**Hand-over after the visit to the care-equipment rental firm**

They want a tabletop companion robot with a round screen for older people living at home. It stands by the bed, greets, talks, reminds, shows photos, makes video calls and reads pulse and breathing without contact. Today they hire out tablets, which fall over and get left in drawers. They would take 3,000 a year.

Units go out, come back knocked about, are wiped down, repaired at a small depot with hand tools, and go out again.

What they need:
- It turns to a voice up to 135° either side within 3 s. The screen tilts from upright to at least 35° back.
- Image at least 110 mm across.
- Moving, it stays inside a 250 mm circle and under a 450 mm shelf. Mass up to 3 kg.
- A 5 N finger press anywhere on the image must not tip it.
- Held with one hand, it survives 50 N on the top of the head and a 100 N twist at the body's rim.
- The head must not drop when power fails. A trapped finger feels less than 50 N.
- 12 V, 24 W in use, from an outside adapter with a 5.5 mm barrel plug, centre positive.
- One physical switch cuts camera and microphones.
- It should look and feel like furniture, with no screws in view from the front. Detergent wipe between hirers.
- Indoor use, 10 to 35 °C.

Works cost: €400, electronics included. The hire rate won't carry more.

Our side: we make plastic housings and light metalwork. Moulds can have two side slides at most. Assembly is four people with no skilled fitter, so nothing may need setting by feel.

# The design

The loads come first. A 5 N press is small, but it acts high up. A 50 N push on the head acts nearly 390 mm above the table, and 100 N at a rim of 94 mm radius is 9.4 N m. The motors need little of this. The stops, bearings and screws need all of it.

**What turns**

Two axes are enough: a vertical swivel and a head tilt. I could swivel only the head on a fixed body. Then the loudspeaker, microphones and pulse radar would point away from the person. So the whole body turns on a low bowl, and the ring where they meet, about 60 mm up, hides the joint.

Supply and data must cross that joint. A loop of cable would twist through 300° on every sweep, for years of hire. I put a 12-circuit capsule slip ring, 12.5 mm across, in a hollow steel spindle. Both servos ride on the turning side, so no motor lead crosses.

The hollow spindle rules out a servo on the axis. The swivel servo stands 40 mm off it, and its 16-tooth acetal pinion runs round a fixed 48-tooth nylon gear of module 1.25. The gear has to surround the 42 mm bearing hub, so a large wheel and a 3:1 ratio follow. The servo turns at 60 rpm, which gives 120°/s unloaded; I run it at 90. About 1.6 kg at a 60 mm radius is 0.006 kg m², and reaching 90°/s in 0.2 s takes 0.05 N m plus friction. The drive is rated at 0.8 N m. At stall it gives 4.5 N m, or 150 N on a tooth at 30 mm radius. Over a 10 mm face with a form factor of 0.3 that is about 40 MPa, close to what damp nylon bears, so the controller stops a drive that is held up.

We have no skilled fitter, so the gear centres must come out of the machine. The chassis is moulded in glass-filled PBT with small seats. Both bearing seats and the servo's 12 mm seat are then bored in one set-up.

Two 6805 bearings stand 20 mm apart. The 50 N push acts about 350 mm above them: 17.5 N m over 20 mm is 0.9 kN on each, against a static rating near 2.9 kN.

The swivel stop is a 6 mm steel pin at 50 mm radius with a rubber sleeve. The 9.4 N m twist puts 188 N on it, 23 mm above the plate: about 200 MPa in bending, where a cold-drawn steel pin yields near 400.

**A head that stays where it is left**

The stock round 5-inch panel gives a 127 mm image behind 150 mm glass. With bezel and back, I estimate the head at 0.5 kg with its weight some 40 mm ahead of the tilt axis: 0.2 N m.

A servo on the tilt axis would stand where the head's harness has to bend. I hang it in the neck column and drive the head through a 6 mm GT2 belt, 25 to 50 teeth. The harness then bends on the axis, between two short pivots. It is the same servo as below, so there is one type to buy and stock, which helps the €400.

A brake would hold the head without power, but it costs money and current. A torsion spring of 1.3 mm wire on a 14 mm coil, with 2.8 turns and some flex in its legs, gives about 0.21 N m per radian. Wound by 50° it carries 0.18 N m. An acetal bush pressed on the yoke by 50 N rubs at about 12 mm radius; with friction of 0.2 that is 0.12 N m, which covers the rest. If the spring breaks, the servo needs 0.32 N m at the head in the resting pose, somewhat more with the screen upright, and is rated at 0.5.

Square to the screen at the brow, the 50 N push gives 6.8 N m at the tilt stop, or 302 N on a pin 22.5 mm from the axis. Each bracket arm puts 151 N on it, 12.5 mm from the middle of the yoke's cheek: 89 MPa.

Column, yoke and head bracket are laser-cut and bent 5052 aluminium, 2 and 3 mm thick. Die castings would be stiffer, but three more tools don't pay at 3,000 a year. Bending isn't accurate enough for bearings, so the pivot holes are reamed in line afterwards.

**Furniture outside, computer inside**

Polyurethane-coated stretch polyester, as on hospital mattresses, over a moulded ABS shell gives the feel they ask for. Plain polyester cloth would soak up the detergent, and a painted shell would wipe clean but look like equipment. The coated cloth is 0.5 mm thick, which the gaps at neck and rim are made for, and perforated only over the grilles and microphones. The shell needs holes at the front for sound and slots at the rear for air: two slides, which is our limit. Bowl, neck and head back are PC-ABS in their own colour, so nothing is painted. The bezel is the one costly outer piece, milled from 6061 aluminium and anodised. It takes the knocks, and it holds the glass and the screw threads.

The loudspeaker sits in a closed box on rubber grommets, to spare the microphones. A duct leads its sound to the front grille. The radar looks out beside it through unbroken plastic and cloth. At the rear, the processor has an extruded heat sink and a 40 mm fan, whose duct ends at 1,800 mm² of slots. Without the duct, warm air would go round inside.

A slide switch at the rear, on the same board as the supply socket, cuts the supply of camera and microphones. A lit ring at the joint shows that the robot is awake.

The base plate is 6 mm steel, 124 mm across and about 0.47 kg. Under it, one on each side of the leads, lie two 4 mm steel plates: 0.21 kg of ballast, centred on the axis. The rubber foot is 128 mm, as wide as the bowl hides.

**Putting it together and taking it apart**

The ballast is screwed under the base plate, and spindle and gear go on top. The chassis, with bearings, servo and round board, is lowered on and held by one nut. The column arrives with tilt drive, loudspeaker and computer already on it. Leads are plugged in and tied, then the cover comes down over everything, with a loop in the microphone lead so it can be plugged in first. The neck cap, head back, face and bowl follow. The belt is tensioned by hanging 3 kg on the servo while its screws are tightened, so nobody judges it by feel. The friction shim is picked from 0.3 to 0.7 mm against a measured torque.

For repair, the bowl comes off with four screws under the foot, which is peeled and renewed. The face comes off with four screws from behind.

**Against the brief**

- Turn: met on paper from facing front, 150° each way; 135° takes about 1.7 s. From one side right across to the other, 270° takes about 3.2 s, a miss if the firm counts that sweep, which I must ask. At 100°/s it would take 2.9 s.
- Tilt: met, upright to 40° back.
- Image: met, 127 mm.
- Clear circle: met, 223 mm with the screen upright, where the head reaches furthest.
- Height: met, 392 mm at the highest point of the tilt.
- Mass: not shown yet. I estimate 2.8 kg: 2.7 kg for the pieces with the ballast, and about 0.1 kg for leads and the parts on the boards; to be weighed. Above 3 kg, the ballast must shrink by the excess.
- 5 N press: met on paper, with an estimated mass; to be tested. At the top of an upright image it needs 1.72 N m. Without ballast, at 2.6 kg, that would hold only if the centre of mass lay about 4 mm or more ahead of the axis, and a wider foot would show. With it, 2.8 × 9.81 × 0.064 is 1.76 N m, enough even with the centre of mass on the axis. Should the robot weigh only 2.7 kg, 1 mm ahead is enough. The loudspeaker in front about balances the computer and swivel servo behind, so the head's 0.5 kg, some 47 mm ahead of the swivel axis, gives about 8 mm. This is still the tightest target. If the robot tips, the foot must grow, even if it shows.
- 50 N on the head: to be tested. Bearings and stop pin pass, but two of the column's inserts in the chassis each see about 220 N of pull. I test those first.
- 100 N twist: the pin passes; the moulded lugs that meet it are to be tested. Short of the stop, the servo can resist with its full 4.5 N m, so the gear's teeth need the same test, damp, and a wider face if they fail.
- Head without power: balanced on paper in the resting pose; to be tested at both ends.
- Trapped finger: 18 to 30 N estimated under the chin at the servo's set limit; to be tested.
- Supply: about 10 W for the 5 V electronics, 2 W lamps, 6 W sound and 6 W servos make 24 W, with no margin; to be measured. If it is more, the controller must lower the sound while the robot moves. Two stalled servos draw 2.4 A, so the adapter is a 4 A one. The bowl has the opening for its 5.5 mm plug; the socket, wired centre positive, isn't in the model yet.
- Privacy switch: planned in the supply; to be tested on the boards.
- No screws seen from the front: met, though with the head far back the lower end of the neck's slot shows under the chin.
- Detergent wipe: the coating suits the closed cloth to it, but PC and PC-ABS can craze under alkaline detergents. The firm must name its own, and I try it on screwed-together mouldings before release. Wiping over the cloth's holes has to be tested, and so do sound, cooling air and radar through it. The cloth is bonded, so a stained cover is changed with its shell, and the head must come off for that.
- Depot repair: hand tools do it, but the column's screws need a 300 mm bit.
- Indoor use at 35 °C: to be tested with the fan running.
- Two slides: met, on the body shell; the bowl needs one.
- Nothing set by feel: met. The bored chassis sets the gears, a weight the belt, and a picked shim the friction.
- Cost: not costed, so the €400 stays open until every piece and the assembly time are priced. The shared servo, moulded gears and pulleys, laser-cut sheet metal and unpainted plastics serve it; the milled bezel works against it.

One more weak spot is the belt. Its two runs hold 15 N each, so a pull above about 30 N slackens one. That is 0.48 N m at the head, just under the drive's rated torque, and a jerk can make the belt jump. An accelerometer on the head's board finds the true angle again. To stay taut at the set limit of 0.8 N m, the belt needs 25 N in each run, so a weight of about 5 kg; whether belt and servo shaft bear that must be worked out before release.

design.py (build123d, millimetres) builds the pieces and their assembly, and ends with product, the parts list, where each made piece names the folder of its shop programs. Part 1 of 4:

FILE: design.py
"""Tabletop care companion robot: a body that swivels on its bowl, and a round screen that tilts on the neck."""

from functools import cache
from math import acos, asin, atan2, copysign, cos, degrees, dist, hypot, pi, radians, sin, sqrt, tan

from build123d import *


# ---- Mouldings and their screws
DRAFT = 1  # degrees on walls and bosses
PIN_DRAFT = 0.5  # degrees in cored holes and on ribs
RIB = 1.4  # ribs behind walls
COVE, ROOT = 1, 0.6  # radii in the inside corners of walls, and at the roots of ribs and bosses
BOSS, PILOT, CLEAR = 6.4, 2.3, 3.4  # boss, pilot and clearance hole of a 2.9 or M3 screw
SMALL_BOSS, SMALL_PILOT, SMALL_CLEAR = 5, 1.75, 2.5  # the same for a 2.2 screw
CLEAR_M25 = 2.9  # clearance hole of an M2.5 screw
CLINCH_HOLE = 4.2  # takes an M3 clinch nut or standoff
GATE_SUNK, GATE_NOTCH = 0.6, 6  # a flat or a notch keeps the gate's stub off what lies against it
PCB = 1.6  # board thickness
PEG_HOLE, PEG_D, PEG_L = 3, 2.85, 2.5  # a moulded peg carries a wheel's torque
LEAD_D, STRAP_HOLE, STRAP_PITCH = 3.2, 3, 5  # the thick leads, and the two holes of a cable tie

# ---- Bowl and foot
FOOT_OD, FOOT_ID, FOOT_T = 128, 100, 1  # as wide as the bowl hides, so that a touch does not tip the robot
BOWL_TOP, BOWL_WALL = 58.3, 2.4
BOWL_CURVE = ((64.5, FOOT_T), (72, 7), (93, 24), (93.8, BOWL_TOP))  # Bezier poles: radius, height
BOWL_SCREW_R, BOWL_SEAT_Z, BOWL_SINK = 55, 5.4, 7  # the screws lie under the foot
BAY_Y, BAY_W, BAY_TOP, BAY_WALL = 72, 58, 36, 2  # port bay at the rear
PORT_Z, PORT_FRONT, PORT_BACK, PORT_W = 20, 41, 69.2, 54  # port board
PORT_SCREWS = ((-23, 51), (23, 51))
JACK_X, JACK_Z, JACK_HOLE = -15, PORT_Z + PCB + 6.5, 12.5  # barrel plug of 5.5 mm, with a grip of up to 12
USB_X, USB_Z, USB_HOLE = 2, PORT_Z + PCB + 1.6, (13, 7.4)  # USB-C plug with its overmould
SWITCH_X, SWITCH_Z, SWITCH_HOLE = 18, PORT_Z + PCB + 2.2, (8, 5.4)  # privacy switch
SWITCH_Y, SWITCH_BODY, SWITCH_KNOB = PORT_BACK - 2.6, (8.6, 4.4), 6
SWITCH_HOLES = {1.5: (-4.1, 4.1), 0.9: (-2, 0, 2)}  # for its lugs and pins
VENT_R, VENT_L, VENT_W, VENT_FROM, VENT_STEP, VENTS = 73, 11, 3, 31, 5, 10  # air inlets on each side of the bay
MAGNET_Y, MAGNET_Z, MAGNET_D, MAGNET_T = 78, 39.5, 6, 3  # home magnet

# ---- Swivel
SWIVEL_RANGE, SWIVEL_STOP = 150, 155  # degrees each way
PLATE_D, PLATE_Z, PLATE_T = 124, 8, 6
PLATE_TOP = PLATE_Z + PLATE_T
PLATE_BORE, PLATE_NOTCH = 22.3, 38  # spindle pilot; room for the port board
PLATE_SLOT, PLATE_SLOT_R, PLATE_TIE_R = 12, 47, 34  # the leads are tied under the plate, and rise through a slot at each side
BALLAST_T, BALLAST_FROM, BALLAST_RELIEF, BALLAST_SCREWS = 4, 7, 13, ((-42, 20), (42, 20))  # two plates under the base plate, clear of the leads and of the bowl's seats
BEARING_ID, BEARING_OD, BEARING_W = 25, 37, 7  # 6805
LOWER_Z, UPPER_Z = 24, 44  # undersides of the two bearings
HUB_TOP = UPPER_Z + BEARING_W
SPINDLE_BORE, SPINDLE_PILOT, SPINDLE_PILOT_L, SPINDLE_FLANGE, SPINDLE_SHOULDER = 12.6, 22, 2, 44, 28.4
SPINDLE_SEAT, FLANGE_TOP, SPINDLE_TOP = 24.99, 18, 58  # h6 for the inner rings
NUT_THREAD, NUT_PITCH, NUT_AF, NUT_H, NUT_NOSE = 24, 1, 30, 6, 1
RELIEF_D, RELIEF_W = 22.4, 2  # the thread's run-out
SPINDLE_SCREW_R = 19
SLIP_D, SLIP_L, SLIP_FLANGE, SLIP_FLANGE_T, SLIP_ROTOR, SLIP_ROTOR_L = 12.5, 22, 18, 2, 7.5, 5  # a capsule slip ring in the spindle
LOWER_SEAT, UPPER_SEAT = 36.96, 37.02  # the lower outer ring is pressed, the upper one slides
SPACER_OD, SPACER_ID = 27.8, 25.2
PRELOAD = (36.6, 33, 0.4, 1.7)  # wave washer: outside, inside, sheet, working height
MODULE, GEAR_TEETH, PINION_TEETH, BACKLASH = 1.25, 48, 16, 0.1  # backlash off each wheel
PROFILE_SHIFT, ROOT_FILLET = 0.3, 0.45  # modules outward on the pinion and inward on the gear; radius
GEAR_SWELL = 0.25  # the nylon gear's teeth are moulded so much further in, as they grow outward in room air
CENTRES = MODULE * (GEAR_TEETH + PINION_TEETH) / 2
GEAR_Z, GEAR_TOP, GEAR_FLOOR, GEAR_CUP, GEAR_WINDOW, GEAR_DRAFT = 31, 41, 2.5, 24, 6.4, 0.6
PINION_FROM, PINION_TO, PINION_HUB, PINION_CORE, PINION_WEB = 5, 16, 10.5, 10.3, 2  # from the servo's face
STOP_R, STOP_PIN, STOP_PIN_L, BUFFER_D, BUFFER_BORE, BUFFER_L = 50, 6, 32, 9, 5.6, 5
PIN_PRESS = 0.02  # reamed under the size of an m6 dowel pin
LUG_Z, LUG_T, LUG_FROM, LUG_TO, LUG_WALL_R, LUG_WALL = 34.5, 3, 45.5, 60, 55.5, 2

SERVO_L, SERVO_W, SERVO_H, SERVO_END = 46.5, 28.5, 32.5, 11.25
SERVO_BOSS, SERVO_BOSS_H, SERVO_SEAT = 12, 1.5, 12.04  # the boss round the output, and the bore that centres it in the chassis
SERVO_HOLES = tuple((x, y) for x in (-8, 32) for y in (-11, 11))  # M2.5 in both faces
SERVO_TAP, SHAFT_D, SHAFT_ROOT, SHAFT_TEETH, SHAFT_L = 6, 5.9, 5.3, 25, 7.5  # the usual servo spline, with an M3 hole

# ---- Chassis, light ring and round board
DECK_Z, DECK_T, DECK_RIB = 44, 2.5, 1.8
DECK_TOP = DECK_Z + DECK_T
HUB_R, HUB_LEDGE, RIM_R, RIM_WALL = 21, 17, 88, 2
RING_Z, RING_TOP, RING_R, RING_EDGE = 59, 62, 94, 1.2
RING_SKIRT, RING_LIP, RING_WALL, RING_BEAD = 55, 64.5, 1.8, 0.2
LAMP_R, RING_LEG = 82, 56.5  # the ring's leg ends over the lamps, far enough off for their light to blend
POST_R, POST_TOP, POST_D, POST_BORE, POST_CAP = 73, 116, 9.6, 6.4, 2.5  # the shell stands on four posts
POST_ANGLES = (30, 150, 210, 330)
ROUND_Z, ROUND_R, ROUND_HOLE, ROUND_SCREW_R = 49.5, 84.6, 50, 70  # power and motion board
AIR_HOLES, AIR_HOLE = ((-30, 30), (-42, -5), (42, -5), (-29, -34), (29, -34), (0, -43)), 11
INSERT_D, INSERT_L = 4, 4  # M3 heat-set inserts

# ---- Body
BODY_CURVE = ((94.4, RING_TOP), (93.8, 147), (36, 203), (0, 203))  # Bezier poles: radius, height
CLOTH, HEM, SHELL_WALL = 0.5, 2.5, 2.2
CLOTH_DRAWN = 0.1  # the cloth thins by so much where it is tucked in
NECK_Y = -14  # the neck stands a little ahead of the swivel axis
SHOULDER_Z, SHOULDER_SLOPE = 170.3, 38  # the slanted shoulder, on the neck's axis
POCKET_Y, POCKET_A, POCKET_B, POCKET_END = -33.5, 56.8, 51.3, 0  # the shoulder insert's outline, seen from above; it leaves the shell a rim that fills
INSERT_T, LEDGE_T = 1.5, 2  # shoulder insert and the floor under it
POCKET_DEPTH = CLOTH + INSERT_T
WELL_Z, WELL_GAP, WELL_WALL, WELL_HOLE = 132, 0.8, 2, 34.5  # the neck tube stands in a well
GRILLE_HOLE, GRILLE_PITCH, GRILLE_FROM = 5, 6.3, 64  # 57 percent open; where its pins end inside
SOUND_Z, SOUND_ROWS = 88.5, (5, 6, 5, 2)  # holes in each row of the front grille, from the middle out
AIR_SLOT, AIR_SLOTS = 4.2, (38, 38, 38, 38, 37, 31)  # the rear grille: its slots' width, and their lengths from the middle out
SEAL_T, SEAL_SQUEEZE, SOUND_SEAL, AIR_SEAL_W = 3, 1, (19.4, 23.4), 6  # foam strips round the grilles: the front one's radii, the rear one's width
MIC_Y, MIC_R, MIC_W, MIC_ARC = -12, 54, 12, 54  # the microphone board's arc under the shoulder
MIC_ANGLES, MIC_SCREW_ANGLES = (-45, -15, 15, 45), (-30, 30)
MIC_GASKET_D = (9.2, 3)
MIC_DEPTH, MIC_PCB, MIC_PORT, MIC_GASKET, MIC_SQUEEZE = 7, 1, 1.6, 1.5, 0.45

# ---- Neck
NECK_R, NECK_TAPER, NECK_WALL = 40.1, 1.8, 2.2  # radius at the seam; degrees
SEAM_Z, SEAM_SLOPE, SEAM_GAP = 202.3, 10, 0.6
NECK_SCREW_R, NECK_SCREW_ANGLES, NECK_LUG = 33, (90, 235, 305), 11
BALL_R, BALL_Z, CAP_WALL, CAP_DRAFT = 43.5, 40, 2, 0.6  # the cap flares from the seam into a ball about the tilt axis
SLOT_W, SLOT_FROM, SLOT_TO = 30, 4, 77  # the bracket's slot, in degrees up the ball
CAP_SCREWS = ((-9, 11.5), (9, 11.5))  # front half to yoke
CAP_TIES, TIE_BOSS, TIE_SINK, TIE_SEAT = ((-33, 53), (33, 53)), 7.6, 4.8, 2.5  # rear half to front half
FINGER_X, FINGER_Y, FINGER_LOW, FINGER_TOP, FINGER_R = 22, 25, -3, 8, 37.8  # they centre the cap in the tube

# ---- Column and yoke
COLUMN_T, COLUMN_BEND, COLUMN_X, COLUMN_FRONT = 2, 2, 23, -34.5
COLUMN_Z, COLUMN_LOW, COLUMN_STEP, COLUMN_WEB_TOP, COLUMN_TOP = 52, 58, 126, 186, 20  # the top is above the seam
COLUMN_BACK, COLUMN_NECK_BACK, TONGUE_W, TONGUE_Z = 16, 4, 34, 48
FEET = tuple((x, y) for x in (-31, 31) for y in (-23, 10.5))
FOOT_REACH, FOOT_FROM, FOOT_TO = 37, -28.5, COLUMN_BACK
COLUMN_TIE = (-4, 141)  # the head harness is tied to the left flange
TAB_Y, TAB_REACH, TAB_FROM = 22, 40, 84  # the main board's two tabs
WINDOW_Y, WINDOW_Z, WINDOW_D, WINDOW_BORE, WINDOW_GROMMET = -8, 102, 16, 12, 21  # cable holes in the flanges
TENSION, PULLEY_ACCESS = 2, 8  # slots for the belt's tension; the hole for the pulley's screw
YOKE_T, YOKE_BEND, YOKE_FRONT, YOKE_FROM, YOKE_TO, YOKE_R = 3, 4, -21, 3, 20, 13.5
YOKE_X = COLUMN_X + YOKE_T
YOKE_SCREWS = ((-4, 8.5), (7, 14.5))

# ---- Tilt
LEAN, TILT_DOWN, TILT_UP, TILT_OVER = 15, 15, 25, 2  # the screen leans back
PIVOT_D, PIVOT_OD, PIVOT_W, PIVOT_FLANGE, PIVOT_FLANGE_T = 8, 16, 5, 18, 1.1  # F688ZZ
PIVOT_OUT = YOKE_X + PIVOT_FLANGE_T
PIVOT_HEAD, PIVOT_HEAD_T, PIVOT_END = 10.4, 1.5, 7.2
PIVOT_SHANK = 7.99  # g6: it slides through its bearing, and the right one floats there
PIVOT_SLIDING = 8.01  # both pivots slide into the bracket; retaining compound fixes the right one
SHIM_D, SHIM_T = 14, 0.5  # DIN 988
PIVOT_SEAT = 15.99  # the outer rings are pressed
CLIP_GROOVE, CLIP_GROOVE_W = 7.6, 0.9  # DIN 471 for 8 mm
BRACKET_X, BRACKET_REACH, BRACKET_FROM, BRACKET_TO, BRACKET_HUB, BRACKET_SECTOR = 13.5, 45, 16, 42, 18, 31
BRACKET_WAIST = (33, 25.5)  # the arm's upper edge, where it passes the end of the cap's slot
BRACKET_SCREWS, BRACKET_STANDOFF = (21.5, 36.5), 5  # two standoffs stand out of the web as dowels, and set the head square
DOWEL_HOLE, DOWEL_SLOT = 4.28, 0.6  # the carrier's holes for them; the lower one is longer by so much
BRACKET_TIE_R, BRACKET_TIE_AT = 30, 30  # the head harness is tied inside the right arm
TILT_STOP_R, TILT_STOP_L, TILT_STOP_LOBE, TILT_SLOT = 22.5, 55, 7, 10.6  # the pin spans the yoke; the slot's sides stay clear of its stretched buffer
TILT_BUFFER_FROM, TILT_BUFFER_L = -14.5, 37  # one sleeve lies through both arms and ends at the right cheek
BELT_PITCH, BELT_TEETH, BELT_W, BELT_X = 2, 90, 6, 16.85  # GT2, 180 long
BELT_BACK, BELT_LAND, BELT_TOOTH = 0.38, 0.25, ((0.22, 0.7), (0.48, 0.47), (0.68, 0))  # GT2 tooth
SMALL_TEETH, BIG_TEETH, GROOVE_W, GROOVE_DEPTH = 25, 50, 1.44, 0.78
PULLEY_FACE, PULLEY_FLANGE, PULLEY_FLANGE_T, PULLEY_WEB, PULLEY_RIM, PULLEY_HUB = 6.8, 35, 1.2, 2.5, 25.4, 12.4
PULLEY_SCREW_R, SMALL_FROM, SMALL_TO = 9.6, 2.1, 9.1
SERVO_Y = -12.5  # the tilt servo's axis
FRICTION = (14, 8.2, 0.15, 0.6)  # two nested wave washers: outside, inside, sheet, working height
FRICTION_FROM = BRACKET_X - YOKE_T - FRICTION[3] - FRICTION[2]  # they lie on the left pivot, inside the arm
CLIP_FACE = FRICTION_FROM - SHIM_T
PIVOT_FLOAT = BRACKET_X - YOKE_T - CLIP_FACE  # the right clip lies on its arm, so that pivot's head stands off its bearing
BUSH_D, BUSH_BORE, BUSH_FLANGE, BUSH_FLANGE_T, BUSH_RECESS, BUSH_RECESS_T = 11.6, 8.4, 26, 2.7, 22, 1.3
BUSH_POST, BUSH_POST_R, BUSH_POST_AT = 3.6, 10.8, -5  # three posts with pegs, clear of the spring's legs
SPRING_WIRE, SPRING_R, SPRING_PITCH, SPRING_LEG, SPRING_X, SPRING_FREE = 1.3, 7, 1.4, 24, 15.5, 50  # it is wound up by the last, in degrees
SPRING_PIN, SPRING_PIN_L, SPRING_PIN_R, SPRING_PIN_AT = 3, 12, 20, 20

# ---- Head: x across, y up the face, z out of the screen
AXIS_Y, AXIS_Z = -38, -70  # the tilt axis from the screen's centre
HEAD_R, BROW_RISE, BROW_FLANK, BROW_CORNER = 84.5, 12, 39, 17  # outline: radius, rise of the brow's arc, angle of its flanks, corner
FACE_R, FACE_RISE, FACE_FLANK, FACE_CORNER = 80.3, 13.7, 38.5, 14  # the flat face inside the chamfer
BEZEL_T, BEZEL_BORE = 9, 144
GLASS_D, GLASS_T, GLASS_SEAT, GLASS_SUNK, BRIGHT_EDGE = 150, 1.1, 150.6, 0.2, 0.3
TAPE_ID, TAPE_T = 138, 0.5
SEAT_DEPTH = GLASS_SUNK + GLASS_T + TAPE_T
IMAGE_D = 127
DISPLAY_D, DISPLAY_T, DISPLAY_POST, DISPLAY_POST_H, DISPLAY_TAP = 137, 4, 4.5, 6, 5  # with four M2 posts for its board
CAMERA_Y, CAMERA_D, CAMERA_GLASS, CAMERA_GLASS_T, CAMERA_EYE = 84.3, 16, 13.4, 0.8, 9.6
CAMERA_SEAT, CAMERA_BORE, CAMERA_SCREW_X, CAMERA_TAP = 2.5, 12, 10.5, 5.5
BEZEL_SCREW_R, BEZEL_SCREW_ANGLES, BEZEL_TAP = 78, (40, 140, 220, 320), 7
HEAD_DEPTH, HEAD_WALL, DOME_FROM = 69, 2, 7.5  # the domed back
SOCKET_R, SOCKET_LEAN = 44.6, 14  # it shrouds the ball, and opens toward the chin
HEAD_SINK, HEAD_BOSS, HEAD_SEAT = 5.6, 8.8, 2.5
CARRIER_R, CARRIER_T, CARRIER_CHIN, CARRIER_RIB, CARRIER_BRACE = 82, 2, -66, 2.6, 6
SOCKET_SCREWS = ((-26, -40), (26, -40))  # they hold the shell on the carrier
PAD_W, PAD_L, PAD_T, HATCH, HATCH_Y = 29, 30, 2.5, (33, 35), -7.5  # the carrier's pad for the bracket; its hatch in the socket
BRIDGE_Y, BRIDGE_SIZE, BRIDGE_HOLES = 37, (56, 34), (48, 26)  # head board
FLEX_Y, CARRIER_WINDOW, CARRIER_WINDOW_Y = 60, (62, 46), 40.5  # the display's flat cable; the carrier's window for it and the board

# ---- Loudspeaker box, radar, main board
BOX_Z, BOX_W, BOX_H, BOX_DEPTH, BOX_WALL, BOX_CORNER = 87.5, 70, 56, 34, 2, 6
WELD_RIDGE, WELD_FLASH = 0.4, 0.8  # heights of the lid's energy director, and of its melt in the gap round the lip
BOX_STANDOFF, BOX_GASKET_SIZE = 8, (60, 54.4, 4)
BOX_EARS = tuple((x, y) for x in (-11, 11) for y in (-33.5, 33.5))
BOX_GASKET, BOX_SQUEEZE, BOX_PAD = 1, 0.3, 5  # four pads set the squeeze
BOX_LEAD, BOX_CORE, BOX_CORES = (-26, -18), 1.2, ((0, -1), (0, 1))  # the two cores pass a rubber seal
GROMMET_HOLE, GROMMET_OD, GROMMET_LIP = 6, 9, 2
RADAR_X, RADAR_Z, RADAR_SIZE, RADAR_PITCH = 47, 16, (18, 24), 19
ANTENNA, ANTENNA_AT = (24, 10, 0.3), (16.5, 17)
MAIN_Z, MAIN_STANDOFF, MAIN_W, MAIN_FROM, MAIN_TO = 112, 10, 92, -29, 33
MAIN_SCREWS = tuple((x, y) for x in (-33, 33) for y in (-22, 8))
CHIP, CHIP_T, PAD_SIZE, PAD_CORNER, THERMAL_T, THERMAL_SQUEEZE = 38, 3, 30, 2, 1.5, 0.3  # processor module and its pad
SINK_W, SINK_L, SINK_RAIL, SINK_BASE, FIN_H, FIN_T, FIN_PITCH, FIN_POST = 52, 44, 5, 3, 10, 1.3, 4.6, 6
FAN_TAP = 9
DUCT_WALL, DUCT_REACH, AIR_DUCT = 2, 34, (88, 46, 16)  # the ducts are cut to the shell within their reach; the fan's: wide, high, corner
DUCT_GAP, DUCT_DRAFT = SEAL_T - SEAL_SQUEEZE, 0.7
SOUND_DUCT_R, SOUND_DUCT_LEAN, SPEAKER_FLANGE, SPEAKER_RIM = 23.5, 17, 0.8, 2  # a cone on the loudspeaker's rim
SINK_RISE = CHIP_T + THERMAL_T - THERMAL_SQUEEZE
SINK_TOP = SINK_RISE + SINK_BASE + FIN_H
SINK_SCREWS = tuple((x, y) for x in (-23.5, 23.5) for y in (-15, 15))

# ---- Where the leads plug in, on each board
PORT_POWER, PORT_DATA = (-4, PORT_FRONT), (8, PORT_FRONT)  # mouths toward the spindle
ROUND_POWER, ROUND_LINK, ROUND_SPEAKER, ROUND_TILT, ROUND_SWIVEL = (-58, -8), (-56, 17), (-50, -24.5), (58, -8), (55, 19)  # upright
MAIN_LINK, MAIN_HEAD, MAIN_DATA, MAIN_RADAR, MAIN_MIC = -15, 19.5, -14, 3, 20  # heights on the two side edges
MAIN_FAN, MAIN_COAX = (32, -7), ((-6.6, 26.5), (-15, 26.5))  # upright
HEAD_HARNESS, HEAD_DISPLAY, HEAD_CAMERA = -6, 8, -11  # along the lower and the upper edge
MIC_PLUG_ANGLE = 55  # upright, at the arc's right end

# ---- Bought units, to their data sheets
FAN_S = 40  # side of the square frame
FAN_T = 10  # depth of the frame
FAN_P = 32  # pitch of the four screw holes
FAN_HOLE = 3.5  # screw hole
FAN_FL = 5  # thickness of each of the two flanges
FAN_BORE = 37.4  # air duct's inner diameter
FAN_HUB = 21  # rotor hub's diameter
FAN_BLADES = 7  # blades
FAN_ARMS = 3  # struts that hold the motor
FAN_ARM = 2  # depth of the struts
FAN_WIRE = 1.2  # lead's outer diameter
SPEAKER_FRAME_W = 52  # frame's width, both ways
SPEAKER_FRAME_DEEP = 32  # depth behind the flange
SPEAKER_FRAME_CUT = 48  # cut-out
SPEAKER_FRAME_PITCH = 42  # between the screw holes, both ways
SPEAKER_FRAME_HOLE = 3.4  # screw hole
SPEAKER_FRAME_TRAY = 18  # basket depth
SPEAKER_FRAME_MAG = 40  # magnet diameter
SPEAKER_FRAME_MAG_T = 8  # magnet thickness
SPEAKER_FRAME_MAG_ID = 20  # magnet's hole
SPEAKER_FRAME_PLATE = 3  # thickness of each steel plate at the magnet
CABLE_TIE_W = 2.5  # strap width
CABLE_TIE_T = 1  # strap thickness
CABLE_TIE_HEAD_L = 5  # head length, along the strap
CABLE_TIE_HEAD_W = 4.7  # head width
CABLE_TIE_HEAD_H = 3.6  # head height
EXTERNAL_CIRCLIP_T = 0.8  # ring thickness
EXTERNAL_CIRCLIP_LUG = 3.2  # height of the lugs, across the ring
EXTERNAL_CIRCLIP_B = 1.5  # ring's width opposite the gap
EXTERNAL_CIRCLIP_HOLE = 1.2  # plier holes
EXTERNAL_CIRCLIP_WIDE = 2.4  # width of a lug, along the ring
EXTERNAL_CIRCLIP_GROOVE = 7.6  # groove diameter
EXTERNAL_CIRCLIP_GAP = 1.8  # gap between the lugs, fitted


def polar(r, angle, x=0, y=0):
    return x + r * cos(radians(angle)), y + r * sin(radians(angle))


def compass(a, b):
    """The direction from a to b, in degrees."""
    return degrees(atan2(b[1] - a[1], b[0] - a[0]))


def tie_holes(x, y, heading):
    """The two holes of a cable tie, for a lead that passes a place at that angle."""
    return [polar(side * STRAP_PITCH / 2, heading + 90, x, y) for side in (-1, 1)]


def belt_centres():
    """The distance of the two pulleys at which the belt is taut."""
    centres = BELT_TEETH * BELT_PITCH / 4
    for _ in range(20):
        lean = asin((BIG_R - SMALL_R) / centres)
        centres = (BELT_TEETH * BELT_PITCH - SMALL_R * (pi - 2 * lean) - BIG_R * (pi + 2 * lean)) / (2 * cos(lean))
    return centres


# ---- Places that follow from the sizes
SMALL_R, BIG_R = (n * BELT_PITCH / (2 * pi) for n in (SMALL_TEETH, BIG_TEETH))
BELT_C = belt_centres()
BELT_LEAN = asin((BIG_R - SMALL_R) / BELT_C)
BELT_RUN = BELT_C * cos(BELT_LEAN)
TILT_Y, TILT_Z = polar(BALL_Z, 90 - SEAM_SLOPE, NECK_Y, SEAM_Z)
SERVO_X = COLUMN_T - COLUMN_X + SERVO_H
SERVO_Z = TILT_Z - sqrt(BELT_C**2 - (TILT_Y - SERVO_Y) ** 2)
BELT_SLANT = degrees(asin((TILT_Y - SERVO_Y) / BELT_C))
STOP_AT = 90 + SEAM_SLOPE - LEAN  # the tilt stop's pin, in degrees up from the screen's normal
CLIP_FROM = CLIP_FACE - EXTERNAL_CIRCLIP_T  # the pivots' groove: the wave washers press the clip on this flank
CLIP_TO = CLIP_FROM + CLIP_GROOVE_W
BOWL_SCREWS = [polar(BOWL_SCREW_R, 45 + 90 * k) for k in range(4)]
SPINDLE_SCREWS = [polar(SPINDLE_SCREW_R, 30 + 120 * k) for k in range(3)]
GEAR_SCREWS, GEAR_PEG = [polar(SPINDLE_SCREW_R, 90 + 120 * k) for k in range(3)], (SPINDLE_SCREW_R, 0)
PLATE_TIE_HOLES = tie_holes(-PLATE_TIE_R, 0, 0) + tie_holes(PLATE_TIE_R, 0, 0)
BALLAST_HOLES = [(x, side * y) for side in (-1, 1) for x, y in BALLAST_SCREWS]
BRACKET_TIE_HOLES = tie_holes(*polar(BRACKET_TIE_R, BRACKET_TIE_AT), BRACKET_TIE_AT)
POSTS = [polar(POST_R, a) for a in POST_ANGLES]
ROUND_SCREWS = [polar(ROUND_SCREW_R, 60 * k) for k in range(6)]
NECK_SCREWS = [polar(NECK_SCREW_R, a, 0, NECK_Y) for a in NECK_SCREW_ANGLES]
MICS = [polar(MIC_R, a - 90, 0, MIC_Y) for a in MIC_ANGLES]
MIC_SCREWS = [polar(MIC_R, a - 90, 0, MIC_Y) for a in MIC_SCREW_ANGLES]
MIC_PLUG = polar(MIC_R, MIC_PLUG_ANGLE - 90, 0, MIC_Y)
PULLEY_SCREWS, PULLEY_PEG = [polar(PULLEY_SCREW_R, 90 + 120 * k) for k in range(3)], (0, -PULLEY_SCREW_R)
BUSH_POSTS = [polar(BUSH_POST_R, BUSH_POST_AT + 120 * k) for k in range(3)]
BEZEL_SCREWS = [polar(BEZEL_SCREW_R, a) for a in BEZEL_SCREW_ANGLES]
CAMERA_SCREWS = [(s * CAMERA_SCREW_X, CAMERA_Y) for s in (-1, 1)]
HEAD_BOARD_SCREWS = [(s * BRIDGE_HOLES[0] / 2, t * BRIDGE_HOLES[1] / 2) for s in (-1, 1) for t in (-1, 1)]
BRIDGE_SCREWS = [(x, BRIDGE_Y + y) for x, y in HEAD_BOARD_SCREWS]
SPEAKER_SCREWS = [polar(SPEAKER_FRAME_PITCH / sqrt(2), 45 + 90 * k) for k in range(4)]
FAN_SCREWS = [polar(FAN_P / sqrt(2), 45 + 90 * k) for k in range(4)]
RADAR_SCREWS = [(RADAR_X, s * RADAR_PITCH / 2) for s in (-1, 1)]
RING_LIP_R = BODY_CURVE[0][0] - CLOTH - SHELL_WALL - 0.3  # the light ring's lip centres the shell
SHELL_GATE = BODY_CURVE[0][0] - CLOTH - GATE_SUNK
SWITCH_PINS = {d: [(SWITCH_X + x, SWITCH_Y) for x in places] for d, places in SWITCH_HOLES.items()}
PAD_Y, PAD_Z = AXIS_Y + (BRACKET_FROM + BRACKET_TO) / 2, AXIS_Z + BRACKET_REACH
CARRIER_BACK = -BEZEL_T - CARRIER_T
DISPLAY_Z = TAPE_T - SEAT_DEPTH
BRIDGE_Z = DISPLAY_Z - DISPLAY_T - DISPLAY_POST_H

SHOULDER = Pos(0, NECK_Y, SHOULDER_Z) * Rot(SHOULDER_SLOPE, 0, 0)
CAP = Pos(0, NECK_Y, SEAM_Z) * Rot(-SEAM_SLOPE, 0, 0)
TILT = Pos(0, TILT_Y, TILT_Z) * Rot(90 - LEAN, 0, 0)
HEAD = TILT * Pos(0, -AXIS_Y, -AXIS_Z)
RIGHT, LEFT = TILT * Rot(0, 90, 0), TILT * Rot(0, -90, 0)  # z runs outward along the tilt axis
FLIP = Rot(180, 0, 0)
MIC_BOARD = SHOULDER * Pos(0, 0, -MIC_DEPTH) * Rot(0, 180, 0)
HEAD_BOARD = HEAD * Pos(0, BRIDGE_Y, BRIDGE_Z) * Rot(0, 180, 0)
SWIVEL_SERVO = Pos(0, CENTRES, DECK_TOP) * FLIP
TILT_SERVO = Pos(SERVO_X, SERVO_Y, SERVO_Z) * Rot(0, 90, 0)
BELT = Pos(BELT_X, SERVO_Y, SERVO_Z) * Rot(0, 90, 0) * Rot(0, 0, 180 - BELT_SLANT)
BOX = Pos(0, COLUMN_FRONT - GROMMET_LIP - BOX_WALL, BOX_Z) * Rot(90, 0, 0)
MAIN = Pos(0, TAB_Y - COLUMN_T + MAIN_STANDOFF, MAIN_Z) * Rot(90, 180, 0)
SPEAKER = BOX * Pos(0, 0, BOX_DEPTH + BOX_GASKET - BOX_SQUEEZE)
FAN = MAIN * Pos(0, 0, PCB + SINK_TOP + FAN_T) * FLIP * Rot(0, 0, 90)
FAN_DUCT = Pos(FAN.position) * Rot(-90, 0, 0)
STOP = CAP * Pos(0, 0, BALL_Z + TILT_STOP_R) * Rot(0, 90, 0)
COLUMN_STRAP = Pos(-COLUMN_X, *COLUMN_TIE) * Rot(0, -90, 0)  # x runs along the lead, z away from the sheet
BRACKET_STRAP = LEFT * Rot(0, 0, BRACKET_TIE_AT) * Pos(BRACKET_TIE_R, 0, YOKE_T - BRACKET_X)


# ---------------------------------------------------------------- Shapes that several pieces share

LOW = (Align.CENTER, Align.CENTER, Align.MIN)


def slope(angle):
    return tan(radians(angle))


def section(*points):
    """A half section through (radius, height) points, to be revolved about z."""
    return Face(Wire.make_polygon([(r, 0, z) for r, z in points]))


def rod(d, start, end, places=((0, 0),), mode=Mode.ADD, draft=0):
    """Round bosses or holes along z in the part being built: d across at start, widening by the draft toward end."""
    wide = d + 2 * abs(end - start) * slope(draft)
    with Locations(*[(x, y, min(start, end)) for x, y in places]):
        if draft:
            Cone(*[v / 2 for v in ((d, wide) if end > start else (wide, d))], abs(end - start), align=LOW, mode=mode)
        else:
            Cylinder(d / 2, abs(end - start), align=LOW, mode=mode)


def hole(d, start, end, places=((0, 0),), draft=0):
    rod(d, start, end, places, Mode.SUBTRACT, draft)


def block(w, h, r, start, end, at=(0, 0), draft=DRAFT, turn=0):
    """A solid along z with round corners: w by h at start, widening by the draft toward end."""
    grow = abs(end - start) * slope(draft)
    with BuildPart() as solid:
        with BuildSketch(Plane.XY.offset(start if grow <= 0 else end)):
            with Locations(at):
                more = max(grow, 0)
                if r:
                    RectangleRounded(w + 2 * more, h + 2 * more, r + more, rotation=turn)
                else:
                    Rectangle(w + 2 * more, h + 2 * more, rotation=turn)
        extrude(amount=end - start if grow <= 0 else start - end, taper=abs(draft))
    return solid.part


def rib(a, b, top, root, t=RIB):
    """A drafted rib from a to b, t thick at its top."""
    (ax, ay), (bx, by) = a, b
    return block(hypot(bx - ax, by - ay), t, 0, top, root, ((ax + bx) / 2, (ay + by) / 2), PIN_DRAFT, degrees(atan2(by - ay, bx - ax)))


def level(part, z):
    """The edges of a part that lie at that height."""
    return part.edges().filter_by(lambda e: all(abs(e.position_at(t).Z - z) < 0.001 for t in (0, 0.4, 1)))


def angle_strip(a, b, t, r):
    """The section of a right-angled bend: its outer corner at the origin, its legs a along x and b along y."""
    with BuildSketch() as strip:
        Polygon((0, 0), (a, 0), (a, t), (t, t), (t, b), (0, b), align=None)
        fillet(strip.vertices().sort_by_distance((t, t, 0))[0], r)
        fillet(strip.vertices().sort_by_distance((0, 0, 0))[0], r + t)
    return strip.sketch


def inside(poles, inset, last=1.0):
    """Points that lie inset inside a Bezier curve."""
    curve = Edge.make_bezier(*poles)
    steps = [last * k / 16 for k in range(17)]
    return [tuple(curve.position_at(s) + curve.tangent_at(s).rotate(Axis.Z, 90) * inset)[:2] for s in steps]


def onward(near, end, z):
    """Where the line from near through end reaches the height z."""
    return end[0] + (end[0] - near[0]) * (z - end[1]) / (end[1] - near[1]), z


@cache
def bowl_skin(inset):
    line = inside(BOWL_CURVE, inset)
    line[0] = onward(line[1], line[0], FOOT_T + inset)
    line.append(onward(line[-2], line[-1], BOWL_TOP + 3))
    with BuildPart() as skin:
        with BuildSketch(Plane.XZ):
            with BuildLine():
                Spline(*line)
                Polyline(line[-1], (0, line[-1][1]), (0, line[0][1]), line[0])
            make_face()
        revolve(axis=Axis.Z)
    return skin.part


@cache
def body_skin(inset, shoulder):
    """The egg, inset from the cloth's outside, and cut so far under the shoulder's face."""
    line = inside(BODY_CURVE, inset, 0.95)
    line.insert(0, onward(line[1], line[0], RING_TOP - 6))
    with BuildPart() as skin:
        with BuildSketch(Plane.XZ):
            with BuildLine():
                Spline(*line)
                Polyline(line[-1], (0, line[-1][1]), (0, line[0][1]), line[0])
            make_face()
        revolve(axis=Axis.Z)
        split(bisect_by=Plane(SHOULDER).offset(-shoulder), keep=Keep.BOTTOM)
    return skin.part


def neck_radius(z):
    return NECK_R + (z - SEAM_Z) * slope(NECK_TAPER)


def neck_cone(grow, bottom, top=SEAM_Z + 12):
    """The neck tube's outer cone, grown all round."""
    return Solid.make_cone(neck_radius(bottom) + grow, neck_radius(top) + grow, top - bottom, Plane((0, NECK_Y, bottom)))


def pocket(grow, depth):
    """The shoulder insert's pocket, grown all round, down to depth under the shoulder."""
    with BuildPart() as room:
        with BuildSketch(Plane.XY.offset(RING_TOP)):
            with Locations((0, POCKET_Y)):
                Ellipse(POCKET_A + grow, POCKET_B + grow)
            split(bisect_by=Plane.XZ.offset(-POCKET_END - grow))
        extrude(amount=SEAM_Z)
        split(bisect_by=Plane(SHOULDER).offset(-depth))
        fillet(room.faces().filter_by(Plane(SHOULDER)).edges(), ROOT)
    return room.part


def mic_band(grow):
    """The microphone board's outline in the shoulder's plane, grown all round."""
    with BuildSketch() as band:
        with BuildLine(mode=Mode.PRIVATE) as arc:
            CenterArc((0, MIC_Y), MIC_R, -90 - MIC_ARC, 2 * MIC_ARC)
        SlotArc(arc.wire(), MIC_W + 2 * grow)
    return band.sketch


def head_outline(r, rise, flank, corner):
    """A circle with a raised brow: two tangent flanks, and an arc of the same radius set higher."""
    with BuildSketch() as outline:
        Polygon((0, 0), polar(r, flank), (0, r / sin(radians(flank))), polar(r, 180 - flank), align=None)
        with Locations((0, rise)):
            Circle(r, mode=Mode.INTERSECT)
        fillet(outline.vertices().group_by(Axis.Y)[-1], corner)
        Circle(r)
    return outline.sketch


@cache
def dome(inset):
    """The head's back: the bezel's outline, drawn in toward a pole while the brow fades."""
    rim = head_outline(HEAD_R, BROW_RISE, BROW_FLANK, BROW_CORNER).face().outer_wire()
    points = [rim.position_at(k / 72) for k in range(72)]
    rings = []
    for k in range(8):
        turn = radians(12.5 * k)
        z = -DOME_FROM - (HEAD_DEPTH - DOME_FROM - inset) * sin(turn)
        ring = [p.normalized() * (HEAD_R - inset + (p.length - HEAD_R) * cos(turn) ** 2) * cos(turn) + (0, 0, z) for p in points]
        rings.append(Wire([Edge.make_spline(ring, periodic=True, parameters=list(range(73)))]))
    return Solid.make_loft(rings)


def socket(r):
    """The room for the neck in the head's back: a half ball about the tilt axis, and a trough to the chin."""
    with BuildPart() as room:
        with BuildSketch(Plane.XZ):
            with BuildLine():
                RadiusArc((0, r), (r, 0), r)
                Polyline((r, 0), (r, -HEAD_R), (0, -HEAD_R), (0, r))
            make_face()
        revolve(axis=Axis.Z)
    return Pos(0, AXIS_Y, AXIS_Z) * Rot(-90 - SOCKET_LEAN, 0, 0) * Rot(0, 0, 90) * room.part


def cap_skin(inset):
    """The neck cap: a flare from the seam into the ball."""
    foot, ball = NECK_R - inset, BALL_R - inset
    with BuildPart() as skin:
        with BuildSketch(Plane.XZ):
            with BuildLine():
                RadiusArc((0, BALL_Z + ball), (ball, BALL_Z), ball)
                TangentArc((ball, BALL_Z), (foot, 0), tangent=(0, -1))
                Polyline((foot, 0), (0, 0), (0, BALL_Z + ball))
            make_face()
        revolve(axis=Axis.Z)
    return skin.part


def gear_outline(teeth, shift, first, grow):
    """Involute teeth of 20 degrees with round roots, the first at that angle, grown all round."""
    pitch = MODULE * teeth / 2
    base, root, tip = pitch * cos(radians(20)), pitch + (shift - 1.25) * MODULE + grow, pitch + (shift + 1) * MODULE + grow
    thick = MODULE * (pi / 2 + 2 * shift * slope(20)) - BACKLASH + 2 * grow / cos(radians(20))
    involute = lambda r: tan(acos(min(base / r, 1))) - acos(min(base / r, 1))
    half = lambda r: degrees(thick / (2 * pitch) + involute(pitch) - involute(r))
    start = max(base, root + ROOT_FILLET + 0.1)  # under it the flank runs straight to the root
    radii, step, edges = (start, (2 * start + tip) / 3, tip), 360 / teeth, []
    for k in range(teeth):
        at = first + k * step
        up, down = [polar(r, at - half(r)) for r in radii], [polar(r, at + half(r)) for r in radii[::-1]]
        feet = [polar(root, a) for a in (at - half(root), at + half(root), at + step - half(root))]
        edges += [Edge.make_line(feet[0], up[0]), Edge.make_three_point_arc(*up), Edge.make_line(up[-1], down[0]), Edge.make_three_point_arc(*down),
                  Edge.make_line(down[-1], feet[1]), Edge.make_line(feet[1], feet[2])]
    face = Face(Wire(edges))
    return face.fillet_2d(ROOT_FILLET, [v for v in face.vertices() if hypot(v.X, v.Y) < root + 0.01]).outer_wire()


def gear_rim(teeth, shift, first, start, end):
    """A toothed disc that widens toward end. The two wheels face opposite ways, so their drafts cancel in the mesh."""
    grow = (end - start) / 2 * slope(GEAR_DRAFT)
    return Solid.make_loft([Pos(0, 0, z) * gear_outline(teeth, shift, first, more) for z, more in ((start, -grow), (end, grow))], ruled=True)


def pulley_face(teeth, first=0):
    """GT2 grooves, the first at that angle."""
    r = teeth * BELT_PITCH / (2 * pi) - BELT_LAND
    half, step, edges = degrees(GROOVE_W / 2 / r), 360 / teeth, []
    for k in range(teeth):
        at = first + k * step
        edges.append(Edge.make_three_point_arc(polar(r, at - half), polar(r - GROOVE_DEPTH, at), polar(r, at + half)))
        edges.append(Edge.make_three_point_arc(polar(r, at + half), polar(r, at + step / 2), polar(r, at + step - half)))
    return Face(Wire(edges))


def shaft_face(play=0):
    """The section of the servo's spline."""
    with BuildSketch() as face:
        Polygon(*[polar((SHAFT_ROOT if k % 2 else SHAFT_D) / 2 + play, 180 * k / SHAFT_TEETH) for k in range(2 * SHAFT_TEETH)], align=None)
    return face.sketch


def sound_grille():
    """Pins for a staggered field of holes through the shell's front."""
    rows = [(j, SOUND_ROWS[abs(j)]) for j in range(1 - len(SOUND_ROWS), len(SOUND_ROWS))]
    spots = [(GRILLE_PITCH * (i - (count - 1) / 2), GRILLE_PITCH * j * sqrt(3) / 2) for j, count in rows for i in range(count)]
    return [Solid.make_cylinder(GRILLE_HOLE / 2, RING_R - GRILLE_FROM, Plane((x, -GRILLE_FROM, SOUND_Z + z), x_dir=(1, 0, 0), z_dir=(0, -1, 0))) for x, z in spots]


def air_grille():
    """Blades for a row of upright slots through the shell's back."""
    with BuildPart() as blades:
        with BuildSketch(Plane.XZ.offset(-GRILLE_FROM)):
            for k, length in enumerate(AIR_SLOTS):
                with Locations(*[(side * (k + 0.5) * GRILLE_PITCH, MAIN_Z) for side in (-1, 1)]):
                    SlotOverall(length, AIR_SLOT, rotation=90)
        extrude(amount=GRILLE_FROM - RING_R)
    return blades.solids()


def body_room(gap):
    """The room inside the shell and under its shoulder, less a gap all round."""
    return body_skin(CLOTH + SHELL_WALL + gap, POCKET_DEPTH + LEDGE_T + gap)


# ---------------------------------------------------------------- Base

def make_foot_ring():
    with BuildPart() as foot:
        with BuildSketch():
            Circle(FOOT_OD / 2)
            Circle(FOOT_ID / 2, mode=Mode.SUBTRACT)
        extrude(amount=FOOT_T)
    return foot.part


def port_bay(grow, lean=0):
    """The bay at the bowl's rear, grown all round: it widens downward and outward, and its back may lean."""
    def mouth(y, more):
        with BuildSketch(Plane.XZ.offset(-y)) as outline:
            half, top = BAY_W / 2 + grow + more, BAY_TOP + grow + more
            Polygon((-half - top * slope(2), 0), (half + top * slope(2), 0), (half, top), (-half, top), align=None)
            fillet(outline.vertices().group_by(Axis.Y)[-1], 5 + grow + more)
        return outline.sketch
    with BuildPart() as bay:
        loft([mouth(BAY_Y - 6, 0), mouth(BAY_Y + 30, 36 * slope(DRAFT))], ruled=True)
        split(bisect_by=Plane((0, BAY_Y - grow, BAY_TOP), z_dir=(0, 1, -slope(lean))))
        fillet(bay.faces().sort_by(Axis.Y)[0].edges().sort_by(Axis.Z)[1:], COVE + grow)
    return bay.part


def port_openings():
    """The openings for the barrel plug, the USB-C plug and the privacy switch."""
    with BuildPart() as openings:
        with BuildSketch(Plane.XZ.offset(-BAY_Y - 1)):
            with Locations((JACK_X, JACK_Z)):
                Circle(JACK_HOLE / 2)
            for at, size in (((USB_X, USB_Z), USB_HOLE), ((SWITCH_X, SWITCH_Z), SWITCH_HOLE)):
                with Locations(at):
                    RectangleRounded(*size, 2)
        extrude(amount=BAY_WALL + 2, taper=DRAFT)
    return openings.part


def bowl_vents():
    angles = [90 + side * (VENT_FROM + k * VENT_STEP) for side in (-1, 1) for k in range(VENTS)]
    return [block(VENT_L, VENT_W, 1.2, FOOT_T, PORT_Z, polar(VENT_R, a), DRAFT, a) for a in angles]


def make_bowl():
    with BuildPart() as room:
        add(bowl_skin(BOWL_WALL))
        fillet(level(room, FOOT_T + BOWL_WALL), 2 * COVE)
        add(port_bay(BAY_WALL, DRAFT), mode=Mode.SUBTRACT)
        fillet(room.edges(Select.NEW), COVE)
    floor = FOOT_T + BOWL_WALL - 1
    with BuildPart() as bowl:
        add(bowl_skin(0))
        split(bisect_by=Plane.XY.offset(BOWL_TOP), keep=Keep.BOTTOM)
        add(port_bay(0), mode=Mode.SUBTRACT)
        add(room.part, mode=Mode.SUBTRACT)
        rod(BOWL_SINK + 4, PLATE_Z, floor, BOWL_SCREWS, draft=DRAFT)  # the base plate's four seats
        fillet(bowl.edges(Select.NEW), ROOT)
        hole(BOWL_SINK, BOWL_SEAT_Z, 0, BOWL_SCREWS, DRAFT)
        hole(CLEAR, 0, PLATE_TOP, BOWL_SCREWS)
        rod(BOSS, PORT_Z, floor, PORT_SCREWS, draft=PIN_DRAFT)  # the port board's bosses
        fillet(bowl.edges(Select.NEW), ROOT)
        hole(PILOT - 0.1, FOOT_T + BOWL_WALL + 0.5, PORT_Z, PORT_SCREWS, PIN_DRAFT)
        rod(MAGNET_D + 3, MAGNET_Z + MAGNET_T, BAY_TOP + 1, [(0, MAGNET_Y)], draft=DRAFT)  # the magnet's cup
        hole(MAGNET_D + 0.1, MAGNET_Z, DECK_Z, [(0, MAGNET_Y)], PIN_DRAFT)
        add(port_openings(), mode=Mode.SUBTRACT)
        add(bowl_vents(), mode=Mode.SUBTRACT)
    return bowl.part


def base_plate_outline():
    with BuildSketch() as outline:
        Circle(PLATE_D / 2)
        Circle(PLATE_BORE / 2, mode=Mode.SUBTRACT)
        with PolarLocations(PLATE_SLOT_R, 2):
            Rectangle(PLATE_D, PLATE_SLOT, align=(Align.MIN, Align.CENTER), mode=Mode.SUBTRACT)
        with Locations((0, PLATE_NOTCH)):
            Rectangle(BAY_W, PLATE_D, align=(Align.CENTER, Align.MIN), mode=Mode.SUBTRACT)
        fillet(outline.vertices().filter_by(lambda v: abs(v.Y) > 1), 1.5)
    return outline.sketch


def make_base_plate():
    with BuildPart() as plate:
        extrude(base_plate_outline(), PLATE_T)
        hole(3, 0, PLATE_T, BOWL_SCREWS + SPINDLE_SCREWS)  # M3
        hole(STOP_PIN - PIN_PRESS, 0, PLATE_T, [(0, -STOP_R)])
        hole(STRAP_HOLE, 0, PLATE_T, PLATE_TIE_HOLES)
        hole(CLEAR, 0, PLATE_T, BALLAST_HOLES)
    return plate.part


def make_ballast_plate():  # the rear one; the front one is the same, turned round
    with BuildPart() as ballast:
        with BuildSketch() as outline:
            Circle(PLATE_D / 2)
            with Locations((0, BALLAST_FROM)):
                Rectangle(PLATE_D, PLATE_NOTCH - BALLAST_FROM, align=(Align.CENTER, Align.MIN), mode=Mode.INTERSECT)
            with Locations(*BOWL_SCREWS[:2]):
                Circle(BALLAST_RELIEF / 2, mode=Mode.SUBTRACT)
            fillet(outline.vertices(), 1)
        extrude(amount=BALLAST_T)
        hole(3, 0, BALLAST_T, BALLAST_SCREWS)  # M3
    return ballast.part


def spindle_outside():
    """The spindle's turned outside, from its pilot up: (radius, height)."""
    low, neck = PLATE_TOP - SPINDLE_PILOT_L, HUB_TOP - 1
    return [(SPINDLE_PILOT / 2 - 0.5, low), (SPINDLE_PILOT / 2, low + 0.5), (SPINDLE_PILOT / 2, PLATE_TOP),
            (SPINDLE_FLANGE / 2, PLATE_TOP), (SPINDLE_FLANGE / 2, FLANGE_TOP), (SPINDLE_SHOULDER / 2, FLANGE_TOP),
            (SPINDLE_SHOULDER / 2, LOWER_Z - 0.3), (SPINDLE_SHOULDER / 2 - 0.3, LOWER_Z), (SPINDLE_SEAT / 2, LOWER_Z),
            (SPINDLE_SEAT / 2, neck - 0.5), (SPINDLE_SEAT / 2 - 0.3, neck), (RELIEF_D / 2, neck), (RELIEF_D / 2, neck + RELIEF_W),
            (NUT_THREAD / 2, neck + RELIEF_W), (NUT_THREAD / 2, SPINDLE_TOP - 0.7), (NUT_THREAD / 2 - 0.7, SPINDLE_TOP)]

def make_spindle():
    low, r = PLATE_TOP - SPINDLE_PILOT_L, SPINDLE_BORE / 2
    with BuildPart() as spindle:
        revolve(section(*spindle_outside(), (r + 1, SPINDLE_TOP), (r, SPINDLE_TOP - 1), (r, low + 1), (r + 1, low)), Axis.Z)
        hole(CLEAR, PLATE_TOP, FLANGE_TOP, SPINDLE_SCREWS)
        hole(3, PLATE_TOP, FLANGE_TOP, GEAR_SCREWS)  # M3
        hole(PEG_HOLE, PLATE_TOP, FLANGE_TOP, [GEAR_PEG])
    return spindle.part


def make_bearing_spacer():
    with BuildPart() as spacer:
        rod(SPACER_OD, 0, UPPER_Z - LOWER_Z - BEARING_W)
        hole(SPACER_ID, 0, UPPER_Z)
    return spacer.part


def make_spindle_nut():  # its nose bears on the inner ring alone
    with BuildPart() as nut:
        with BuildSketch(Plane.XY.offset(NUT_NOSE)):
            RegularPolygon(NUT_AF / 2, 6, major_radius=False)
        extrude(amount=NUT_H - NUT_NOSE)
        rod(SPINDLE_SHOULDER, 0, NUT_NOSE)
        hole(NUT_THREAD, 0, NUT_H)
    return nut.part


def make_fixed_gear():  # a cup round the chassis hub, with the teeth on its rim
    floor, lean = FLANGE_TOP + GEAR_FLOOR, (GEAR_TOP - FLANGE_TOP) * slope(DRAFT)
    with BuildPart() as gear:
        add(gear_rim(GEAR_TEETH, -PROFILE_SHIFT - GEAR_SWELL / MODULE, 90 + 180 / GEAR_TEETH, GEAR_Z, GEAR_TOP))
        rod(2 * (GEAR_CUP + GEAR_FLOOR - lean / 2), FLANGE_TOP, GEAR_Z, draft=DRAFT)
        hole(2 * GEAR_CUP, floor, GEAR_TOP, draft=DRAFT)
        hole(SPINDLE_SHOULDER + 0.1, FLANGE_TOP, floor)
        hole(GEAR_WINDOW, FLANGE_TOP, floor, SPINDLE_SCREWS)  # these heads bear on the steel flange
        hole(CLEAR, FLANGE_TOP, floor, GEAR_SCREWS)
        rod(PEG_D, FLANGE_TOP - PEG_L, FLANGE_TOP, [GEAR_PEG])
    return gear.part


def make_stop_buffer():
    return make_tube(BUFFER_D, BUFFER_BORE, BUFFER_L)


def make_tilt_buffer():
    return make_tube(BUFFER_D, BUFFER_BORE, TILT_BUFFER_L)


def port_board_outline():
    with BuildSketch() as outline:
        with Locations((0, (PORT_FRONT + PORT_BACK) / 2)):
            RectangleRounded(PORT_W, PORT_BACK - PORT_FRONT, 2)
    return outline.sketch


def make_port_board():
    with BuildPart() as board:
        extrude(port_board_outline(), PCB)
        hole(3.2, 0, PCB, PORT_SCREWS)
        for d, places in SWITCH_PINS.items():
            hole(d, 0, PCB, places)
    return board.part


# ---------------------------------------------------------------- Turning body

def make_chassis(stock=0, seat_draft=0):  # the seats of the bearings and of the servo's boss are moulded small and bored
    lean, ledge = slope(DRAFT), (LOWER_Z + BEARING_W, UPPER_Z - PRELOAD[3])
    outer, inner = RIM_R - (RING_Z - DECK_Z) * lean, RIM_R - RIM_WALL
    spread = 180 - SWIVEL_STOP - degrees(asin(BUFFER_D / 2 / STOP_R))
    with BuildPart() as chassis:
        revolve(section((0, LOWER_Z), (HUB_R, LOWER_Z), (HUB_R + 0.25, DECK_Z), (outer, DECK_Z), (RIM_R, RING_Z),
                        (inner, RING_Z), (inner - (RING_Z - DECK_TOP) * lean, DECK_TOP), (HUB_R + 0.1, DECK_TOP), (HUB_R, HUB_TOP), (0, HUB_TOP)), Axis.Z)
        hub, rim = level(chassis, DECK_Z).sort_by(SortBy.RADIUS)
        fillet(rim, COVE + RIM_WALL)
        fillet(hub, COVE)
        for foot in FEET:  # a rib runs from the hub through each of the column's seats to a post
            post = min(POSTS, key=lambda p: dist(p, foot))
            add([rib(polar(HUB_R - 1, compass((0, 0), foot)), foot, HUB_TOP - 0.5, DECK_Z + 1, DECK_RIB), rib(foot, post, ROUND_Z - 0.6, DECK_Z + 1, DECK_RIB)])
            with Locations(Location(foot, compass(foot, post))):
                rod(2 * INSERT_D, COLUMN_Z, DECK_Z + 1, draft=DRAFT)
            with Locations(Location(post, compass(post, foot))):
                rod(POST_D, POST_TOP, DECK_Z + 1, draft=0.6)
        add([rib(polar(HUB_R - 1, a), polar(inner, a), ROUND_Z - 0.6, DECK_Z + 1.5, DECK_RIB) for a in (120, 240, 300)])
        with PolarLocations(ROUND_SCREW_R, len(ROUND_SCREWS)):
            rod(SMALL_BOSS, ROUND_Z, DECK_Z + 1, draft=DRAFT)
        fillet(level(chassis, DECK_TOP), COVE)
        for side in (-1, 1):  # two lugs meet the stop pin's buffer
            at = 90 + side * spread
            add(block(LUG_TO - LUG_FROM, LUG_T, 0.8, LUG_Z, DECK_Z + 1, polar(-side * (LUG_T / 2 + 0.05), at + 90, *polar((LUG_FROM + LUG_TO) / 2, at)), PIN_DRAFT, at))
        near, far = LUG_WALL_R, LUG_WALL_R + LUG_WALL  # a wall behind the pinion braces one against the other
        wall = section((near, LUG_Z), (far, LUG_Z), (far + 0.1, DECK_Z + 1), (near - 0.1, DECK_Z + 1))
        revolve(Rot(0, 0, 91.5 - spread) * wall, Axis.Z, 2 * spread - 3)
        fillet(level(chassis, DECK_Z).filter_by(lambda e: e.center().Y > CENTRES), COVE)
        hole(POST_BORE, POST_TOP - POST_CAP, DECK_Z, POSTS, 0.6)
        hole(CLEAR, POST_TOP - POST_CAP, POST_TOP, POSTS)
        hole(INSERT_D, DECK_TOP - 0.5, COLUMN_Z, FEET)
        hole(SMALL_PILOT, DECK_Z, ROUND_Z, ROUND_SCREWS)
        hole(SERVO_SEAT - 2 * stock, DECK_Z, DECK_TOP, [(0, CENTRES)])
        hole(CLEAR_M25, DECK_Z, DECK_TOP, [(x, CENTRES + y) for x, y in SERVO_HOLES])
        hole(AIR_HOLE, DECK_Z, DECK_TOP, AIR_HOLES)
        hole(2 * HUB_LEDGE, ledge[0], ledge[1], draft=PIN_DRAFT)
        hole(LOWER_SEAT - 2 * stock, ledge[0], LOWER_Z, draft=seat_draft)
        hole(UPPER_SEAT - 2 * stock, ledge[1], HUB_TOP, draft=seat_draft)
        for z, way in ((LOWER_Z, 1), (HUB_TOP, -1)):  # lead-ins
            revolve(section((0, z), (BEARING_OD / 2 + 0.5, z), (BEARING_OD / 2 - 0.5, z + way), (0, z + way)), Axis.Z, mode=Mode.SUBTRACT)
    return chassis.part


def make_pinion():
    with BuildPart() as pinion:
        add(gear_rim(PINION_TEETH, PROFILE_SHIFT, 90, PINION_FROM, PINION_TO))
        rod(PINION_HUB, SMALL_FROM, PINION_FROM, draft=DRAFT)
        extrude(shaft_face(0.02), SHAFT_L, mode=Mode.SUBTRACT)
        hole(PINION_CORE, SHAFT_L + PINION_WEB, PINION_TO, draft=DRAFT)
        hole(CLEAR, 0, PINION_TO)
    return pinion.part


def motion_board_outline():
    with BuildSketch() as outline:
        Circle(ROUND_R)
        Circle(ROUND_HOLE, mode=Mode.SUBTRACT)
        with Locations((SERVO_L / 2 - SERVO_END, CENTRES)):
            Rectangle(SERVO_L + 3, SERVO_W + 3, mode=Mode.SUBTRACT)
        for a in POST_ANGLES:
            with Locations(polar(POST_R + 10, a)):
                SlotCenterToCenter(20, POST_D + 3.4, rotation=a, mode=Mode.SUBTRACT)
        fillet(outline.vertices().filter_by(lambda v: abs(hypot(v.X, v.Y) - POST_R) > 2), 1.5)
    return outline.sketch


def make_motion_board():
    with BuildPart() as board:
        extrude(motion_board_outline(), PCB)
        hole(2.4, 0, PCB, ROUND_SCREWS)
    return board.part


def make_light_ring():  # a light guide: its leg takes the lamps' light up to a facet of 45 degrees, which turns it out to the rim
    lip, skirt = RING_LIP_R, RIM_R + 0.2  # the skirt centres on the chassis and laps inside the bowl's rim
    bead = [(lip + r, RING_TOP + z) for r, z in ((1.3, 0), (1.1, RING_BEAD), (0.8, RING_BEAD), (0.6, 0))]  # bites into the hem, so nothing rattles
    near, far = (LAMP_R + side * (RING_TOP - RING_Z) / 2 for side in (-1, 1))
    with BuildPart() as ring:
        with BuildSketch(Plane.XZ) as profile:
            Polygon((near, RING_Z), (near + 0.1, RING_LEG), (far - 0.1, RING_LEG), (far, RING_Z),
                    (skirt, RING_Z), (skirt + 0.1, RING_SKIRT), (skirt + RING_WALL - 0.1, RING_SKIRT), (skirt + RING_WALL, RING_Z),
                    (RING_R, RING_Z), (RING_R, RING_TOP), *bead, (lip, RING_TOP), (lip - 0.2, RING_LIP), (lip - RING_WALL + 0.1, RING_LIP),
                    (lip - RING_WALL, RING_TOP), (far, RING_TOP), align=None)
            fillet(profile.vertices().group_by(Axis.X)[-1], RING_EDGE)
        revolve(axis=Axis.Z)
    return ring.part


def neck_lugs(top, root, wide):
    """Three lugs inside the neck's foot, round its screws."""
    return [block(wide + 4, wide, wide / 2 - 0.1, top, root, polar(NECK_SCREW_R + 2, a, 0, NECK_Y), DRAFT, a) for a in NECK_SCREW_ANGLES]


def mic_window():
    """The window for the microphone board in the pocket's floor."""
    with BuildPart() as window:
        extrude(SHOULDER * Pos(0, 0, -POCKET_DEPTH - LEDGE_T / 2) * mic_band(1.2), 12, dir=(0, 0, 1), both=True)
        add(neck_cone(WELL_GAP + WELL_WALL + 0.6, RING_TOP), mode=Mode.SUBTRACT)
    return window.part
